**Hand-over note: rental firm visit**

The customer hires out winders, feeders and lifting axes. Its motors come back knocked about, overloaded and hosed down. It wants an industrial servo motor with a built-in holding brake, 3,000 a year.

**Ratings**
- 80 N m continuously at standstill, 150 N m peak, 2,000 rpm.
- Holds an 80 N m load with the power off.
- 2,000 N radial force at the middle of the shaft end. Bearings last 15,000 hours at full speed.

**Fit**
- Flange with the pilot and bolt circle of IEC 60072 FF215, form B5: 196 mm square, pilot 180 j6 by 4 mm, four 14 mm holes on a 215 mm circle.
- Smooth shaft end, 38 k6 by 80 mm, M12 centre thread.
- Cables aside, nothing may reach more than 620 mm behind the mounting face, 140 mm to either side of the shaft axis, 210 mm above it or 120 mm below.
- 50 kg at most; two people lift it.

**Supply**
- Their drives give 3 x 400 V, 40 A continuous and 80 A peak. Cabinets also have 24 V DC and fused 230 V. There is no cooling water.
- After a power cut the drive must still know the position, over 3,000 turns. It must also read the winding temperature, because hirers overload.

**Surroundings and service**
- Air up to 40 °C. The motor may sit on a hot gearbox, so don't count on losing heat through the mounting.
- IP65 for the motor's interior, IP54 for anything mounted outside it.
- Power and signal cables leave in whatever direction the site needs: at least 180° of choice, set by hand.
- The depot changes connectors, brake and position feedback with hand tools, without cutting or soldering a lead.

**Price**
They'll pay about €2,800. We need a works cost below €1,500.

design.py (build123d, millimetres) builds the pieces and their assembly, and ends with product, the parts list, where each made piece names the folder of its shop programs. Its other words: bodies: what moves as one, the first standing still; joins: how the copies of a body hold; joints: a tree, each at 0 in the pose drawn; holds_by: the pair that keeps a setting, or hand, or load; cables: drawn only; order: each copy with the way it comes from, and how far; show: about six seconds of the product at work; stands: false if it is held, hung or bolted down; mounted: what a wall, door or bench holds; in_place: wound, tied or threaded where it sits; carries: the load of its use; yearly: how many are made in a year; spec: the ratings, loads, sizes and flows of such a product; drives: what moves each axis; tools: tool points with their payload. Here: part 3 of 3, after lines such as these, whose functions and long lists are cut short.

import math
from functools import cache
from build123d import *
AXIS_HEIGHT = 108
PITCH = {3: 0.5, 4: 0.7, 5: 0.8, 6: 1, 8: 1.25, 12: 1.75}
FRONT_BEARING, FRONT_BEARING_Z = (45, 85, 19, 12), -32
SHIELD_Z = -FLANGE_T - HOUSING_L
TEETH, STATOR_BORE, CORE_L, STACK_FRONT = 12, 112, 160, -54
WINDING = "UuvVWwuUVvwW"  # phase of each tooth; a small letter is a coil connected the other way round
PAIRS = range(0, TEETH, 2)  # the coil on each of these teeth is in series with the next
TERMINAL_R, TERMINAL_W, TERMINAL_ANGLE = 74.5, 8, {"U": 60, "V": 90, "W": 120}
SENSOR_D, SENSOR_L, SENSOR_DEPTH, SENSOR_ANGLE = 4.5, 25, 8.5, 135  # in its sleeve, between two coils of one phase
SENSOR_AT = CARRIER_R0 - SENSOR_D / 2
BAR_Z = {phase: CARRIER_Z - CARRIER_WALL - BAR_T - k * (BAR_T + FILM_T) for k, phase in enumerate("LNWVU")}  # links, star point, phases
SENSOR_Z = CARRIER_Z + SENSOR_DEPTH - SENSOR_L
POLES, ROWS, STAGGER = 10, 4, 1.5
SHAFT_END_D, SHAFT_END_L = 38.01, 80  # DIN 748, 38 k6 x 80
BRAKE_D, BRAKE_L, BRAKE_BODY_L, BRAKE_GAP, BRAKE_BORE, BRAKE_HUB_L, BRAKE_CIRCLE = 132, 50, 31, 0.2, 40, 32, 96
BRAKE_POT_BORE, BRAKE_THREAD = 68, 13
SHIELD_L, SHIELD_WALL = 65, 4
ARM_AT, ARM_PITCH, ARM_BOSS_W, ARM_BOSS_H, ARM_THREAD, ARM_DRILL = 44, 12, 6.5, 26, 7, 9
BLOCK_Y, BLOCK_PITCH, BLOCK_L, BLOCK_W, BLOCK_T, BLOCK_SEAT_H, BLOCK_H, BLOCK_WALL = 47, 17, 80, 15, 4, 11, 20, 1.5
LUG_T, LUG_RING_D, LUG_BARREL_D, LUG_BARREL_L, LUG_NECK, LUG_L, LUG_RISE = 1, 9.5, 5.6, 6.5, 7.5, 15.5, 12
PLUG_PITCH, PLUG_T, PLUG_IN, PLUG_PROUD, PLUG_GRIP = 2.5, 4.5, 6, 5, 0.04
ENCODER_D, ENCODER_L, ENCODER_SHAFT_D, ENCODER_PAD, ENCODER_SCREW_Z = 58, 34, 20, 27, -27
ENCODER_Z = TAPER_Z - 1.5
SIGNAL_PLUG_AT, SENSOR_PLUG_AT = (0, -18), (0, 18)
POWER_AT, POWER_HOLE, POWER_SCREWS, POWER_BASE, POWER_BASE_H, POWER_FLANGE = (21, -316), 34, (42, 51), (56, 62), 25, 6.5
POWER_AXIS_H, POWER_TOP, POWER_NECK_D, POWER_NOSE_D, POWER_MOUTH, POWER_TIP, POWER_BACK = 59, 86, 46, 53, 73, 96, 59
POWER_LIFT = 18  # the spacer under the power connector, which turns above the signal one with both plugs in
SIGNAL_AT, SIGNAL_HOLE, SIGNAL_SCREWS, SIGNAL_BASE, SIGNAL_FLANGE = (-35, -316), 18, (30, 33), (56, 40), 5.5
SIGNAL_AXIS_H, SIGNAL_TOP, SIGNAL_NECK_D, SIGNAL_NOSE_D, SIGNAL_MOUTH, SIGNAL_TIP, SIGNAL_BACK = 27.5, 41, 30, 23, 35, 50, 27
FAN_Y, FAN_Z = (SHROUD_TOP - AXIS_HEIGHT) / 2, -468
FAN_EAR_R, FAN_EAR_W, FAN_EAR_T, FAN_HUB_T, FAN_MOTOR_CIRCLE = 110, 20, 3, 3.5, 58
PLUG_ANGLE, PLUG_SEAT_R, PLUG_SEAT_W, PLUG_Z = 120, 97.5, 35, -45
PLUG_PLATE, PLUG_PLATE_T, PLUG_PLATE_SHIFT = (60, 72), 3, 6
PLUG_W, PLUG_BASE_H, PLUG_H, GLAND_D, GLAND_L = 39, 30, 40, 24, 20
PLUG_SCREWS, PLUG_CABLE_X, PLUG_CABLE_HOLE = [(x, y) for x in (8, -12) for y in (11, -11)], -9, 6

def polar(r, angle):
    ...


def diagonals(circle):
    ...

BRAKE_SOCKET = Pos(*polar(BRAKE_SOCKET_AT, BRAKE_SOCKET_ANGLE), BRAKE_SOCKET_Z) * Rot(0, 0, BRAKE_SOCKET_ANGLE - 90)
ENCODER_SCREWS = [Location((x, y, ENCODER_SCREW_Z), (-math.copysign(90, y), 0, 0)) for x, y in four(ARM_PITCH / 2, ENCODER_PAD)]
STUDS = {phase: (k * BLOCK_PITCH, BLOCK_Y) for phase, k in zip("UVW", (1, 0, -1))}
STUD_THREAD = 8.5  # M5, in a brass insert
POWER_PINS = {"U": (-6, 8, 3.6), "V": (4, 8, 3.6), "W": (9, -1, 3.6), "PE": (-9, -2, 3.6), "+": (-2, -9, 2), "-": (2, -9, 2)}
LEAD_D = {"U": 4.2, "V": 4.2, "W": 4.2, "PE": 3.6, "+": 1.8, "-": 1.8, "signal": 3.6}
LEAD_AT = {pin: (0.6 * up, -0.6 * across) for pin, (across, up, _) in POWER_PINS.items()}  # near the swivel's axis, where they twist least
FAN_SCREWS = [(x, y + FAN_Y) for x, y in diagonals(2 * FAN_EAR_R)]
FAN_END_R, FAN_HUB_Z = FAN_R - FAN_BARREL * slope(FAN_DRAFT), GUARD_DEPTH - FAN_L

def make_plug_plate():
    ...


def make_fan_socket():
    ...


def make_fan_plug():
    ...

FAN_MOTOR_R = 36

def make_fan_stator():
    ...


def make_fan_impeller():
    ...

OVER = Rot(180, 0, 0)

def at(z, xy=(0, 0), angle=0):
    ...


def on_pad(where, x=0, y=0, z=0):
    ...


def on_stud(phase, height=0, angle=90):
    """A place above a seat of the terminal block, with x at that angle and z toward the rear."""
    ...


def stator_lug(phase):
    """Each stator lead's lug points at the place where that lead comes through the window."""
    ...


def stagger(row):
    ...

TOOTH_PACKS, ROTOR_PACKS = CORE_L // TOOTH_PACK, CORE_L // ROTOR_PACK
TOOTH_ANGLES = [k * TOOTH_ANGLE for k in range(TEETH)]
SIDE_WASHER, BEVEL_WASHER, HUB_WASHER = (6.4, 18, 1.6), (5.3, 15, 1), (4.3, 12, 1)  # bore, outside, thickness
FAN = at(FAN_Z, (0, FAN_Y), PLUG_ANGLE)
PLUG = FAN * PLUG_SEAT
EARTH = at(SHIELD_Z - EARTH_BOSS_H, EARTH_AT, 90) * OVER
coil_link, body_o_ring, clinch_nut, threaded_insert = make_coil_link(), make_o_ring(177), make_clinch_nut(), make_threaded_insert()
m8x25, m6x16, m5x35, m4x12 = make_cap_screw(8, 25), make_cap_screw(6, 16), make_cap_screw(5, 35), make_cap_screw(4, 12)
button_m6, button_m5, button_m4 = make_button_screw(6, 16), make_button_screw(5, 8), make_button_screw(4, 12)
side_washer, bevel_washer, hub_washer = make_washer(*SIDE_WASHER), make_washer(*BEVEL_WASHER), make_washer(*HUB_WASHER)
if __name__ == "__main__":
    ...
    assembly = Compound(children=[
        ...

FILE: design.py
        *[at(FAN_Z - FAN_EAR_T, p) * OVER * bevel_washer for p in FAN_SCREWS],  # Fan housing washer
        *[at(FAN_Z - FAN_EAR_T - BEVEL_WASHER[2], p) * OVER * button_m5 for p in FAN_SCREWS],  # Fan housing screw
        FAN * Pos(0, 0, FAN_HUB_Z) * make_fan_stator(),  # Fan stator-1
        FAN * Pos(0, 0, FAN_HUB_Z) * make_fan_impeller(),  # Fan impeller-1
        *[FAN * Pos(*p, FAN_HUB_Z - FAN_HUB_T) * OVER * hub_washer for p in diagonals(FAN_MOTOR_CIRCLE)],  # Fan motor washer
        *[FAN * Pos(*p, FAN_HUB_Z - FAN_HUB_T - HUB_WASHER[2]) * OVER * button_m4 for p in diagonals(FAN_MOTOR_CIRCLE)],  # Fan motor screw
        *[PLUG * Pos(*p) * threaded_insert for p in PLUG_SCREWS],  # Threaded insert
        PLUG * make_plug_plate(),  # Plug plate-1
        PLUG * Pos(0, 0, PLUG_PLATE_T) * make_fan_socket(),  # Fan socket-1
        *[PLUG * Pos(*p, PLUG_PLATE_T + 5) * m4x12 for p in PLUG_SCREWS],  # Socket screw
        PLUG * Pos(0, 0, PLUG_PLATE_T + PLUG_BASE_H) * make_fan_plug(),  # Fan plug-1
    ])


# ---------------------------------------------------------------- product

BLACK, BLACK_PLASTIC = "#262524 paint", "#232323 plastic"
FRONT, REAR, UP = [1, 0, 0], [-1, 0, 0], [0, 0, 1]


def point(x, y, z):
    """A point given across, above and along the motor's axis, in the product's frame."""
    return [z, x, AXIS_HEIGHT + y]


def way(x, y, z=0):
    return [z, x, y]


def spot(place, x=0, y=0, z=0):
    return list((place * Pos(x, y, z)).position)


def copies(name, last, first=1):
    return [f"{name}-{k}" for k in range(first, last + 1)]


def put(names, source=None, travel=40):
    return {"put": [names] if isinstance(names, str) else names, **({"from": source, "travel": travel} if source else {})}


def made(folder, material, finish, **more):
    return {"folder": folder, "material": material, "finish": finish, **more}


def unit(name, material, finish, grams, **more):
    return {"bought": name, "material": material, "finish": finish, "grams": grams, **more}


def tapped(d, places, start, end):
    return [{"male": False, "d": d, "pitch": PITCH[d], "from": [x, y, start], "to": [x, y, end]} for x, y in places]


def stack_of(k):
    """A tooth's iron from the rear to the front."""
    return [f"Tooth lamination-{2 * k + 1}", *copies("Stator tooth pack", (k + 1) * TOOTH_PACKS, k * TOOTH_PACKS + 1), f"Tooth lamination-{2 * k + 2}"]


def tooth_steps(k):
    stack, flank = stack_of(k), TOOTH_ANGLES[k] + 90
    return {"group": f"tooth {k + 1}", "steps": [
        put(stack[0]), *[put(name, FRONT, 10) for name in stack[1:]],
        put(f"Tooth cap-{2 * k + 1}", FRONT, 10), put(f"Tooth cap-{2 * k + 2}", REAR, 10),
        put(f"Slot liner-{2 * k + 1}", way(*polar(1, flank)), 30), put(f"Slot liner-{2 * k + 2}", way(*polar(-1, flank)), 30),
        {"put": [f"Stator coil-{k + 1}"], "in_place": "wound"}]}


def tooth_joins(k):
    """The stack is baked into one and laser-welded to the next along its groove, the resin bonds insulation and coil,
    and the coil's ends are welded in the forks of bar and link."""
    stack, coil = stack_of(k), f"Stator coil-{k + 1}"
    return [*[[a, b, "glue"] for a, b in zip(stack, stack[1:])],
            *[[a, b, "weld"] for a, b in zip(stack[1:-1], stack_of((k + 1) % TEETH)[1:-1])],
            [f"Tooth cap-{2 * k + 1}", stack[-1], "glue"], [f"Tooth cap-{2 * k + 2}", stack[0], "glue"],
            *[[f"Slot liner-{2 * k + side}", other, "glue"] for side in (1, 2) for other in (stack[1], coil)], [coil, "Potting-1", "glue"],
            [coil, f"Bus bar {WINDING[k].upper()}-1" if k in PAIRS else "Star bar-1", "weld"], [coil, f"Coil link-{k // 2 + 1}", "weld"]]


def lead(d, colour, *through):
    return {"d": d, "finish": f"{colour} plastic", "through": list(through)}


def via(x, y, z, heading):
    """A place on a lead's way, with z from the rear shield's joint face."""
    return ["frame", point(x, y, SHIELD_Z + z), way(*heading)]


def to_power_pin(pin):
    """Up through the pad and round the connector's elbow to the back of a pin."""
    across, up, _ = POWER_PINS[pin]
    high = POWER_LIFT + POWER_AXIS_H + up
    return [["frame", spot(on_pad(POWER_AT, *LEAD_AT[pin], 0)), UP], ["power head", spot(on_pad(POWER_AT, *LEAD_AT[pin], high - 18)), UP],
            ["power head", spot(on_pad(POWER_AT, up - 18, -across, high)), REAR], ["power head", spot(on_pad(POWER_AT, -POWER_BACK, -across, high)), REAR]]


def stator_lead(phase):
    """Straight from its bar, past the standing outside of the brake and through the window, then round to its lug."""
    x, y, lug = *polar(TERMINAL_R, TERMINAL_ANGLE[phase]), stator_lug(phase)
    return [via(x, y, BAR_Z[phase] - SHIELD_Z, (0, 0, -1)), via(x, y, -SHIELD_WALL - 3, (0, 0, -1)),
            ["frame", spot(lug, LUG_L, 0, LUG_BARREL_D / 2), list(-Plane(lug).x_dir)]]


def from_lug(place):
    return ["frame", spot(place, LUG_NECK + LUG_BARREL_D / 2, 0, LUG_RISE), REAR]


def from_brake(side):
    return ["frame", spot(at(SHIELD_Z) * BRAKE_SOCKET, side * PLUG_PITCH / 2, 0, -PLUG_PROUD), REAR]


def at_encoder(plug, heading):
    return ["frame", point(*plug, ENCODER_Z - ENCODER_L - PLUG_PROUD), heading]


FIXED_BEARING = "ball bearing 6209-2RZ/C3, 45 x 85 x 19, polyurea grease to 150 C"
FLOATING_BEARING = "ball bearing 6206-2RZ/C3, 30 x 62 x 16, polyurea grease to 150 C"
BRAKE = "spring-applied holding brake 110 N m, 24 V 35 W, 132 x 50, air gap set to 0.2"
ENCODER = "absolute motor encoder 58 mm, 20 bit, 4096 turns, taper 1:10, 12 V, RS-485, with motor data memory and PT1000 input, to 120 C"
FAN_UNIT = "outer-rotor fan motor with axial impeller 182 mm, 24 V DC 45 W, 2700 rpm, IP54, with stall protection, at most 1.1 kg"
POWER_CONNECTOR = "rotatable angled power connector, 3 + PE + 2 pins, 630 V 70 A, with friction swivel"
SIGNAL_CONNECTOR = "rotatable angled signal connector, 8 pins, 60 V 3 A, with friction swivel"
ANGLED_LUG = "bare crimp ring terminal M5, angled, 4-6 mm2"
SPRING_WASHER = "spring lock washer M5, DIN 127 B, 5.1 x 9.2 x 1.2"  # drawn closed and flat
POWER_PARTS = [f"Power connector {part}-1" for part in ("base", "head", "insert")]
SIGNAL_PARTS = [f"Encoder connector {part}-1" for part in ("base", "head", "insert")]
MAGNETS, LINKS = copies("Rotor magnet", ROWS * POLES), copies("Coil link", len(PAIRS))
BAR_STACK = [name for k, bar in enumerate(("Star bar", "Bus bar W", "Bus bar V", "Bus bar U"), 1) for name in (f"Bar insulator-{k}", f"{bar}-1")]
ROTOR_STACK = ["Rotor lamination-1", *copies("Rotor pack", ROTOR_PACKS), "Rotor lamination-2"]
BRAKE_PARTS = [f"Brake {part}-1" for part in ("body", "coil", "armature", "disc")]
PLUG_OUT = list(Plane(PLUG).z_dir)

product = {
    "name": "Fan-cooled synchronous servo motor, 196 mm frame",
    "yearly": 3000,
    "pieces": {
        "Housing": made("housing", "aluminium 6063-T6", BLACK),
        "Front flange": made("front_flange", "aluminium A380", BLACK),
        "Rear shield": made("rear_shield", "aluminium A380", BLACK),
        "Encoder cover": made("encoder_cover", "aluminium A380", BLACK),
        "Power spacer": made("power_spacer", "aluminium 6061-T6", BLACK),
        "Bearing retainer": made("bearing_retainer", "mild steel S235", "blackened steel"),
        "Stator tooth pack": made("tooth_pack", "electrical steel M400-50A", "steel"),
        "Tooth lamination": made("tooth_lamination", "electrical steel M400-50A", "steel"),
        "Tooth cap": made("tooth_cap", "PA6-GF30 V0", "#e6dfc8 plastic"),
        "Slot liner": made("slot_liner", "PET", "white plastic"),  # polyester film faced with aramid paper, class F
        "Phase ring": made("phase_ring", "PA6-GF30 V0", "#e6dfc8 plastic"),
        "Bus bar U": made("bus_bar_u", "copper", "copper"),
        "Bus bar V": made("bus_bar_v", "copper", "copper"),
        "Bus bar W": made("bus_bar_w", "copper", "copper"),
        "Star bar": made("star_bar", "copper", "copper"),
        "Coil link": made("coil_link", "copper", "copper"),
        "Bar insulator": made("bar_insulator", "PET", "white plastic"),  # the same laminate
        "Shaft": made("shaft", "steel C45", "bright steel"),
        "Rotor pack": made("rotor_pack", "electrical steel M400-50A", "steel"),
        "Rotor lamination": made("rotor_lamination", "electrical steel M400-50A", "steel"),
        "Balance ring": made("balance_ring", "aluminium 6061-T6", "aluminium"),
        "Torque arm": made("torque_arm", "stainless spring steel 301", "stainless steel"),
        "Closing plate": made("closing_plate", "galvanised steel DX51D", "zinc steel"),
        "Shroud": made("shroud", "aluminium 5052-H32", BLACK),
        "Shroud floor": made("shroud_floor", "aluminium 5052-H32", BLACK),
        "Shroud end plate": made("shroud_end_plate", "aluminium 5052-H32", BLACK),
        "Fan housing": made("fan_housing", "PA6-GF30 V0", BLACK_PLASTIC),
        "Plug plate": made("plug_plate", "PA6-GF30 V0", BLACK_PLASTIC),
        "Stator coil": unit("enamelled copper wire 1.8 mm, class H, 37 turns", "copper", "copper", 330),
        "Potting": unit("ceramic-filled epoxy potting resin", "epoxy resin", "clear", 830),
        "Temperature sensor": unit("winding temperature sensor PT1000 in a double sleeve, reinforced insulation, 4.5 x 25", "ceramic", "white plastic", 0.8),
        "Rotor magnet": unit("neodymium loaf magnet N38UH, 40 x 28 x 4.5", "NdFeB", "nickel", 33),
        "Rotor band": unit("woven aramid banding tape in epoxy", "fabric", "#d9b53a plastic", 22),
        "Front bearing inner": unit(FIXED_BEARING, "bearing steel 100Cr6", "bright steel", 120),
        "Front bearing outer": unit(FIXED_BEARING, "bearing steel 100Cr6", "bright steel", 300),
        "Rear bearing inner": unit(FLOATING_BEARING, "bearing steel 100Cr6", "bright steel", 55),
        "Rear bearing outer": unit(FLOATING_BEARING, "bearing steel 100Cr6", "bright steel", 145),
        "Wave spring washer": unit("wave spring washer for bearing 6206, 61.6 x 52.3 x 0.7, 120 N", "spring steel", "bright steel", 4.6),
        "Bearing circlip": unit("shaft circlip DIN 471 45 x 1.75, groove 42.5 x 1.85", "spring steel", "blackened steel", 7.2, flexible=True),
        "Brake circlip": unit("shaft circlip DIN 471 40 x 1.75, groove 37.5 x 1.85", "spring steel", "blackened steel", 6, flexible=True),
        "Core circlip": unit("shaft circlip DIN 471 50 x 2, groove 47 x 2.15", "spring steel", "blackened steel", 10, flexible=True),
        "Screw seal": unit("bonded seal M5, 5.7 x 10 x 1, FKM lip", "steel", "zinc steel", 0.35),
        "Shaft seal": unit("rotary shaft seal 45 x 62 x 8, type A, FKM", "rubber FKM", "brown rubber", 25),
        "Body O-ring": {"bought": "ORING 177x2", "material": "rubber FKM"},
        "Cover O-ring": unit("O-ring 156 x 2, FKM", "rubber FKM", "black rubber", 3),
        "Power O-ring": {"bought": "ORING 38x2", "material": "rubber FKM"},
        "Signal O-ring": {"bought": "ORING 22x2", "material": "rubber FKM"},
        "Brake body": unit(BRAKE, "steel", "zinc steel", 2150, threads=tapped(6, diagonals(BRAKE_CIRCLE), 0, BRAKE_THREAD)),
        "Brake coil": unit(BRAKE, "copper", "copper", 400),
        "Brake armature": unit(BRAKE, "steel", "zinc steel", 500),
        "Brake disc": unit(BRAKE, "steel with friction linings", "grey steel", 280),
        "Brake hub": unit("splined hub of the holding brake, DIN 5480 72 x 3, bore 40", "steel", "grey steel", 430),
        "Brake key": unit("parallel key DIN6885 A 12 x 8 x 25, steel C45", "steel C45", "bright steel", 17),

        "Encoder case": unit(ENCODER, "aluminium", "aluminium", 200, threads=[
            {"male": False, "d": 3, "pitch": PITCH[3], "from": spot(place), "to": spot(place, z=-ARM_THREAD)} for place in ENCODER_SCREWS]),
        "Encoder rotor": unit(ENCODER, "stainless steel", "stainless steel", 50),
        "Signal plug": unit("keyed latching plug, 4 ways, 100 V 3 A, to 125 C", "PBT-GF30", "white plastic", 0.8),
        "Sensor plug": unit("keyed latching plug, 2 ways, 100 V 3 A, to 125 C", "PBT-GF30", "white plastic", 0.5),
        "Brake plug": unit("keyed latching plug, 2 ways, second coding, 100 V 3 A, to 125 C", "PBT-GF30", "black plastic", 0.5),
        "Terminal block": unit("motor terminal block, 3 poles M5, 690 V 63 A, to 150 C", "bakelite", "brown plastic", 22,
                               threads=tapped(5, STUDS.values(), -BLOCK_SEAT_H, STUD_THREAD - BLOCK_SEAT_H)),
        "Stator lead lug": unit("bare crimp ring terminal M5, 4-6 mm2", "copper, tinned", "tin", 1.4),
        "Connector lead lug": unit(ANGLED_LUG, "copper, tinned", "tin", 1.6),
        "Earth lug": unit(ANGLED_LUG, "copper, tinned", "tin", 1.6),
        "Terminal washer": unit(SPRING_WASHER, "spring steel", "zinc steel", 0.4),
        "Earth washer": unit(SPRING_WASHER, "spring steel", "zinc steel", 0.4),
        "Window grommet": unit("self-adhesive grommet strip for a 4 mm wall, 210 long", "rubber EPDM", "black rubber", 2),
        "Power grommet": unit("open grommet 34 x 30 x 7.5", "silicone", "grey rubber", 1.7),
        "Signal grommet": unit("open grommet 18 x 14 x 7.5", "silicone", "grey rubber", 0.9),
        "Power connector base": unit(POWER_CONNECTOR, "zinc", BLACK, 160),
        "Power connector head": unit(POWER_CONNECTOR, "zinc", BLACK, 380),
        "Power connector insert": unit(POWER_CONNECTOR, "brass", "nickel", 130),
        "Encoder connector base": unit(SIGNAL_CONNECTOR, "zinc", BLACK, 50),
        "Encoder connector head": unit(SIGNAL_CONNECTOR, "zinc", BLACK, 80),
        "Encoder connector insert": unit(SIGNAL_CONNECTOR, "brass", "nickel", 20),
        "Fan stator": unit(FAN_UNIT, "aluminium", BLACK, 650, threads=tapped(4, diagonals(FAN_MOTOR_CIRCLE), 0, 9)),
        "Fan impeller": unit(FAN_UNIT, "steel hub with PA6 blades", BLACK_PLASTIC, 450),
        "Fan socket": unit("square appliance socket, 2 + PE, 250 V 10 A", "PA6", BLACK_PLASTIC, 40),
        "Fan plug": unit("square angled plug with gland, 2 + PE, 250 V 10 A", "PA6", "#2e2d2c plastic", 60),
        "Shield screw": {"bought": "ISO4762 M8x25"},
        "Retainer screw": {"bought": "ISO4762 M5x35"},
        "Brake screw": {"bought": "ISO4762 M6x16"},
        "Encoder screw": {"bought": "ISO4762 M5x20"},
        "Earth screw": {"bought": "ISO4762 M5x10"},
        "Cover screw": {"bought": "ISO4762 M4x12"},
        "Power connector screw": {"bought": "ISO4762 M4x30", "finish": "blackened steel"},
        "Encoder connector screw": {"bought": "ISO4762 M3x10", "finish": "blackened steel"},
        "Socket screw": {"bought": "ISO4762 M4x12"},
        "Arm screw": {"bought": "ISO4762 M3x6"},
        "Block screw": {"bought": "ISO4762 M4x12"},
        "Terminal screw": {"bought": "ISO4762 M5x10"},
        "Side screw": {"bought": "ISO7380 M6x16", "finish": "blackened steel"},
        "Bevel screw": {"bought": "ISO7380 M5x8", "finish": "zinc steel"},
        "Fan housing screw": {"bought": "ISO7380 M5x8", "finish": "blackened steel"},
        "Fan motor screw": {"bought": "ISO7380 M4x12", "finish": "blackened steel"},
        "Side washer": unit("large washer ISO7093 M6, 18 x 1.6", "steel", "blackened steel", 2.8),
        "Bevel washer": unit("large washer ISO7093 M5, 15 x 1", "steel", "blackened steel", 1.2),
        "Fan housing washer": unit("large washer ISO7093 M5, 15 x 1", "steel", "blackened steel", 1.2),
        "Fan motor washer": unit("large washer ISO7093 M4, 12 x 1", "steel", "blackened steel", 0.8),
        "Clinch nut": {"bought": "CLINCH M5"},
        "Threaded insert": {"bought": "INSERT M4x4"},
    },
    "bodies": {
        "frame": ["Housing-1"],
        "rotor": ["Shaft-1", *ROTOR_STACK, *MAGNETS, "Rotor band-1", *copies("Balance ring", 2), "Front bearing inner-1", "Brake disc-1",
                  "Rear bearing inner-1", "Bearing circlip-1", "Core circlip-1", "Brake hub-1", "Brake key-1", "Brake circlip-1", "Encoder rotor-1", "Encoder screw-1"],
        "impeller": ["Fan impeller-1"],
        "power head": POWER_PARTS[1:],
        "signal head": SIGNAL_PARTS[1:],
    },
    "joins": [
        *[join for k in range(TEETH) for join in tooth_joins(k)],
        *[[name, "Potting-1", "glue"] for name in ("Housing-1", "Temperature sensor-1", "Phase ring-1")],
        *[[link, other, "glue"] for link in LINKS for other in ("Phase ring-1", BAR_STACK[0])],
        *[[a, b, "glue"] for a, b in zip(BAR_STACK, BAR_STACK[1:])],
        *[[name, "Shaft-1", "press"] for name in (*copies("Rotor pack", ROTOR_PACKS), *copies("Balance ring", 2), "Front bearing inner-1", "Rear bearing inner-1")],
        [*ROTOR_STACK[:2], "glue"], [*ROTOR_STACK[-2:], "glue"],
        *[[name, f"Rotor pack-{k // POLES * ROTOR_PACKS // ROWS + 2}", "glue"] for k, name in enumerate(MAGNETS)],  # to all four packs of its row
        *[[name, "Rotor band-1", "glue"] for name in MAGNETS],
        ["Shaft seal-1", "Front flange-1", "press"], ["Brake coil-1", "Brake body-1", "glue"],
        ["Power grommet-1", "Rear shield-1", "press"], ["Signal grommet-1", "Rear shield-1", "press"],  # drawn as squeezed
        ["Window grommet-1", "Rear shield-1", "glue"],
        # Plugged in and latched as sold
        ["Signal plug-1", "Encoder case-1", "press"], ["Sensor plug-1", "Encoder case-1", "press"], ["Brake plug-1", "Brake body-1", "press"],
        ["Shroud floor-1", "Shroud-1", "weld"], ["Shroud end plate-1", "Shroud-1", "weld"],  # TIG, stitched
        *[[nut, "Closing plate-1", "press"] for nut in copies("Clinch nut", 2)],
        *[[nut, "Shroud end plate-1", "press"] for nut in copies("Clinch nut", 6, 3)],
        *[[insert, "Fan housing-1", "press"] for insert in copies("Threaded insert", 4)],  # knurled and set hot
        ["Fan plug-1", "Fan socket-1", "press"],  # plugged in and latched as sold, and comes off by hand
    ],
    "joints": [
        {"name": "shaft", "type": "hinge", "on": "frame", "moves": "rotor", "at": point(0, 0, FRONT_BEARING_Z + FRONT_BEARING[2] / 2), "axis": FRONT},
        {"name": "fan", "type": "hinge", "on": "frame", "moves": "impeller", "at": point(0, FAN_Y, FAN_Z - 25), "axis": FRONT},
        # The power connector swivels through 270 degrees above the signal one, which has 210 beside the spacer.
        {"name": "power swivel", "type": "hinge", "on": "frame", "moves": "power head", "at": spot(on_pad(POWER_AT, z=POWER_LIFT + 18)), "axis": UP,
         "range": [-45, 225], "holds_by": POWER_PARTS[:2]},
        {"name": "signal swivel", "type": "hinge", "on": "frame", "moves": "signal head", "at": spot(on_pad(SIGNAL_AT, z=6)), "axis": UP,
         "range": [-15, 195], "holds_by": SIGNAL_PARTS[:2]},
    ],
    # 37 turns a coil, two pairs of coils in parallel a phase, 0.24 Wb linked: 80 N m at 33 A, with 450 W in the copper and 345 V at 2000 rpm.
    # The iron saturates toward the peak: 150 N m takes 68 A, and a 400 V drive gives it up to 1800 rpm.
    # "rated" is the continuous torque at standstill; iron losses lower it at speed
    "drives": [
        {"joint": "shaft", "by": ["Stator coil-1", "Rotor magnet-1"], "rated": 80, "peak": 150, "speed": 2000 * 6, "brake": True},
        {"joint": "fan", "by": ["Fan stator-1", "Fan impeller-1"], "rated": 0.07, "peak": 0.1, "speed": 2700 * 6},
    ],
    "tools": [{"on": "Shaft-1", "at": point(0, 0, SHAFT_END_L / 2), "payload_kg": 200}],
    "carries": [{"on": ["Shaft-1"], "newtons": 2000}],
    # The drive, with its stop circuit and brake output, stands in a cabinet; every lead ends at one of the three connectors.
    #   3 x 400 V from the drive's inverter, 33 A (68 A peak): power connector U, V, W, 6 mm2 leads, terminal block, 6 mm2 leads, bus bars, coils, links, star bar
    #   Earth: power connector PE, 6 mm2 lead, lug on the rear shield; bare joint faces and screws carry it to housing, flange, cover and shroud
    #   24 V 1.5 A from the drive's brake output: power connector + and -, two 0.75 mm2 leads, plug, brake coil
    #   12 V 60 mA and RS-485 from the drive's encoder input: encoder connector, four-core cable, plug, encoder
    #   1 mA from the encoder's temperature input: plug, double-insulated two-core cable, PT1000
    #   24 V DC 1.9 A from a fused outlet in the cabinet: fan plug, fan socket, three-core cable, fan motor with its own earth
    # The connectors' leads lie in loops in the wiring room, with 15 mm of slack or more; a full swivel takes 7.
    "cables": [
        *[lead(LEAD_D[phase], colour, *stator_lead(phase)) for phase, colour in zip(STUDS, ("brown", "black", "grey"))],
        lead(LEAD_D["U"], "brown", from_lug(on_stud("U", LUG_T)), via(23, 70, -51, (0.4, 1, 0)), via(28, 83, -40, (0, 0.15, 1)), *to_power_pin("U")),
        lead(LEAD_D["V"], "black", from_lug(on_stud("V", LUG_T)), via(10, 69, -53, (0.8, 1, 0)), via(20, 81, -41, (0, 0.15, 1)), *to_power_pin("V")),
        lead(LEAD_D["W"], "grey", from_lug(on_stud("W", LUG_T)), via(-3, 71, -58, (1, 1, 0)), via(12, 84, -46, (0.3, 0.3, 1)), *to_power_pin("W")),
        lead(LEAD_D["PE"], "green", from_lug(EARTH), via(44, 56, -57, (-0.1, 1, 0)), via(36, 82, -44, (-0.5, 0.6, 0.7)), *to_power_pin("PE")),
        lead(LEAD_D["+"], "red", from_brake(-1), via(-8, 80, -44, (1, 0.2, -0.5)), via(17, 86, -50, (1, 0.4, 0.5)), *to_power_pin("+")),
        lead(LEAD_D["-"], "blue", from_brake(1), via(-7, 82, -42, (1, 0.2, -0.5)), via(15, 88, -48, (1, 0.4, 0.5)), *to_power_pin("-")),
        lead(2.4, "white", via(*polar(SENSOR_AT, SENSOR_ANGLE), SENSOR_Z - SHIELD_Z, (0, 0, -1)), via(*polar(SENSOR_AT, 127), 0, (0, 0, -1)),
             via(-44, 50, -35, (0, -0.4, -1)), via(-25, 24, -70, (0.6, -0.4, -0.8)), via(-10, 19, -77, (1, -0.15, 0)), at_encoder(SENSOR_PLUG_AT, FRONT)),
        lead(LEAD_D["signal"], "orange", at_encoder(SIGNAL_PLUG_AT, REAR), via(-11, -12, -78, (-1, 0.6, 0)), via(-32, 8, -68, (-0.4, 0.8, 0.6)),
             via(-36, 50, -38, (0, 1, 0.4)), via(SIGNAL_AT[0], 86, SIGNAL_AT[1] - SHIELD_Z, (0, 1, 0)),
             ["signal head", spot(on_pad(SIGNAL_AT, z=SIGNAL_AXIS_H - 14)), UP], ["signal head", spot(on_pad(SIGNAL_AT, -14, 0, SIGNAL_AXIS_H)), REAR],
             ["signal head", spot(on_pad(SIGNAL_AT, -SIGNAL_BACK, 0, SIGNAL_AXIS_H)), REAR]),
        lead(5, "black", ["frame", spot(FAN, FAN_MOTOR_R, 0, PLUG_Z + PLUG_CABLE_X), PLUG_OUT], ["frame", spot(PLUG, PLUG_CABLE_X, 0, 12 - PLUG_PLATE_T + 3), PLUG_OUT]),
    ],
    "order": [
        put("Housing-1"),
        {"group": "stator", "steps": [
            *[step for k in range(TEETH) for step in (tooth_steps(k), put(f"@tooth {k + 1}", REAR if k else None, 220))],
            {"group": "connection ring", "steps": [put("Phase ring-1"), *[put(name, REAR, 15) for name in (LINKS, *BAR_STACK)]]},
            put("@connection ring", REAR, 20), put("Temperature sensor-1", REAR, 30)]},  # the coil ends are bent into the forks and welded in the open
        put("@stator", REAR, 260),
        {"put": ["Potting-1"], "in_place": "poured"},  # then the housing's seats and joint faces are finished, on a mandrel in the stator's bore
        {"group": "rotor and flange", "steps": [
            put("Shaft-1"), *[put(name, REAR, 290) for name in ("Balance ring-1", *ROTOR_STACK, "Balance ring-2")],
            put("Core circlip-1", REAR, 110),
            *[put(name, way(*polar(1, stagger(k // POLES) + k * 360 / POLES)), 15) for k, name in enumerate(MAGNETS)],
            {"put": ["Rotor band-1"], "in_place": "wound"},
            put("Bearing retainer-1", FRONT, 130), put(["Front bearing inner-1", "Front bearing outer-1"], FRONT, 120), put("Bearing circlip-1", FRONT, 100),
            {"group": "flange", "steps": [put("Front flange-1"), put("Body O-ring-1", REAR, 15)]}, put("@flange", FRONT, 120),
            put(copies("Screw seal", 4), FRONT, 20), put(copies("Retainer screw", 4), FRONT, 50)]},
        put("@rotor and flange", FRONT, 310), put(copies("Shield screw", 4), FRONT, 50),
        {"put": ["Brake key-1"], "path": [way(0, 12), way(0, 0, -100)]},
        put("Brake hub-1", REAR, 100), put("Brake circlip-1", REAR, 70),
        put(["Rear bearing inner-1", "Rear bearing outer-1"], REAR, 50),
        {"group": "shield", "steps": [
            put("Rear shield-1"), put("Window grommet-1", REAR, 75), put("Body O-ring-2", FRONT, 15), put("Wave spring washer-1", FRONT, 35),  # stuck with grease
            put(BRAKE_PARTS, FRONT, 20), put(copies("Brake screw", 4), REAR, 90), put("Terminal block-1", REAR, 60), put(copies("Block screw", 2), REAR, 70)]},
        put("@shield", REAR, 100),  # the bearing guides it; with the brake released, the shaft is turned until the hub's teeth enter the disc
        put(copies("Shield screw", 8, 5), REAR, 100),
        {"group": "encoder", "steps": [put(["Encoder case-1", "Encoder rotor-1"]), put("Torque arm-1", FRONT, 40),
                                       put(copies("Arm screw", 2), way(0, 1), 15), put(copies("Arm screw", 4, 3), way(0, -1), 15)]},
        put("@encoder", REAR, 60), put("Encoder screw-1", REAR, 50), put(copies("Arm screw", 8, 5), REAR, 60),
        put(["Power grommet-1", "Signal grommet-1", "Power O-ring-1", "Signal O-ring-1"], UP, 15),
        put("Power spacer-1", UP, 20), put("Power O-ring-2", UP, 15),
        put(SIGNAL_PARTS, UP, 20), put(copies("Encoder connector screw", 4), UP, 60),  # both come wired; lugs and plugs pass the grommets
        put(POWER_PARTS, UP, 60), put(copies("Power connector screw", 4), UP, 120),
        *[put(copies(name, len(STUDS)), REAR, 60) for name in ("Stator lead lug", "Connector lead lug", "Terminal washer", "Terminal screw")],
        put("Earth lug-1", REAR, 60), put("Earth washer-1", REAR, 60), put("Earth screw-1", REAR, 70),
        put("Brake plug-1", REAR, 70), put(["Signal plug-1", "Sensor plug-1"], REAR, 15),
        {"group": "cover", "steps": [put("Encoder cover-1"), put("Cover O-ring-1", FRONT, 10)]}, put("@cover", REAR, 20),
        {"group": "closing plate", "steps": [put("Closing plate-1"), put("Clinch nut-1", way(-1, -1), 8), put("Clinch nut-2", way(1, -1), 8)]},
        put("@closing plate", REAR, 30), put(copies("Cover screw", 4), REAR, 40),
        put("Shaft seal-1", FRONT, 100),
        {"group": "fan unit", "steps": [
            {"group": "end plate", "steps": [put("Shroud end plate-1"), put(copies("Clinch nut", 6, 3), FRONT, 10)]},
            put("Shroud-1"), put("@end plate", REAR, 20), put("Shroud floor-1", way(0, -1), 10),
            {"group": "fan", "steps": [
                put("Fan housing-1"), put(copies("Threaded insert", 4), PLUG_OUT, 10), put(["Fan stator-1", "Fan impeller-1"], FRONT, 80),
                put(copies("Fan motor washer", 4), REAR, 20), put(copies("Fan motor screw", 4), REAR, 20),
                put("Plug plate-1", PLUG_OUT, 10), put("Fan socket-1", PLUG_OUT, 10),
                put(copies("Socket screw", 4), PLUG_OUT, 55), put("Fan plug-1", PLUG_OUT, 20)]},
            put("@fan", REAR, 20), put([f"Fan housing washer-{k}" for k in (1, 3, 4)], REAR, 15),
            {"put": ["Fan housing washer-2"], "path": [way(-3, 3), way(0, 0, -80)]},  # past the plug plate, then in under it
            put(copies("Fan housing screw", 4), REAR, 15)]},
        put("@fan unit", REAR, 230),
        *[put(f"{name}-{k}", source, 30) for k, s in ((1, 1), (2, -1))
          for name, source in (("Side washer", way(s, 0)), ("Side screw", way(s, 0)), ("Bevel washer", way(s, 1)), ("Bevel screw", way(s, 1)))],
    ],
    "show": [
        {"move": {"shaft": 720, "fan": -1440}, "seconds": 2},
        {"move": {"shaft": 540, "fan": -2160}, "seconds": 1},
        {"move": {"shaft": 1260, "fan": -3240, "power swivel": 90, "signal swivel": 90}, "seconds": 1.5},
        {"move": {"shaft": 0, "fan": -4320, "power swivel": 0, "signal swivel": 0}, "seconds": 1.5},
    ],
    "stands": False,
    "mounted": ["Front flange-1"],
    "spec": {
        "grams": 42000,
        "size": [634, 217, 312],
        "volts": 400,
        "mates": [["Front flange-1", "PCD 215"], ["Shaft-1", "M12"]],
        "loads": [{"joint": "shaft", "newton_metres": 150}, {"on": "Shaft-1", "newtons": 2000, "way": [0, 0, -1], "at": point(0, 0, SHAFT_END_L / 2)}],
    },
}
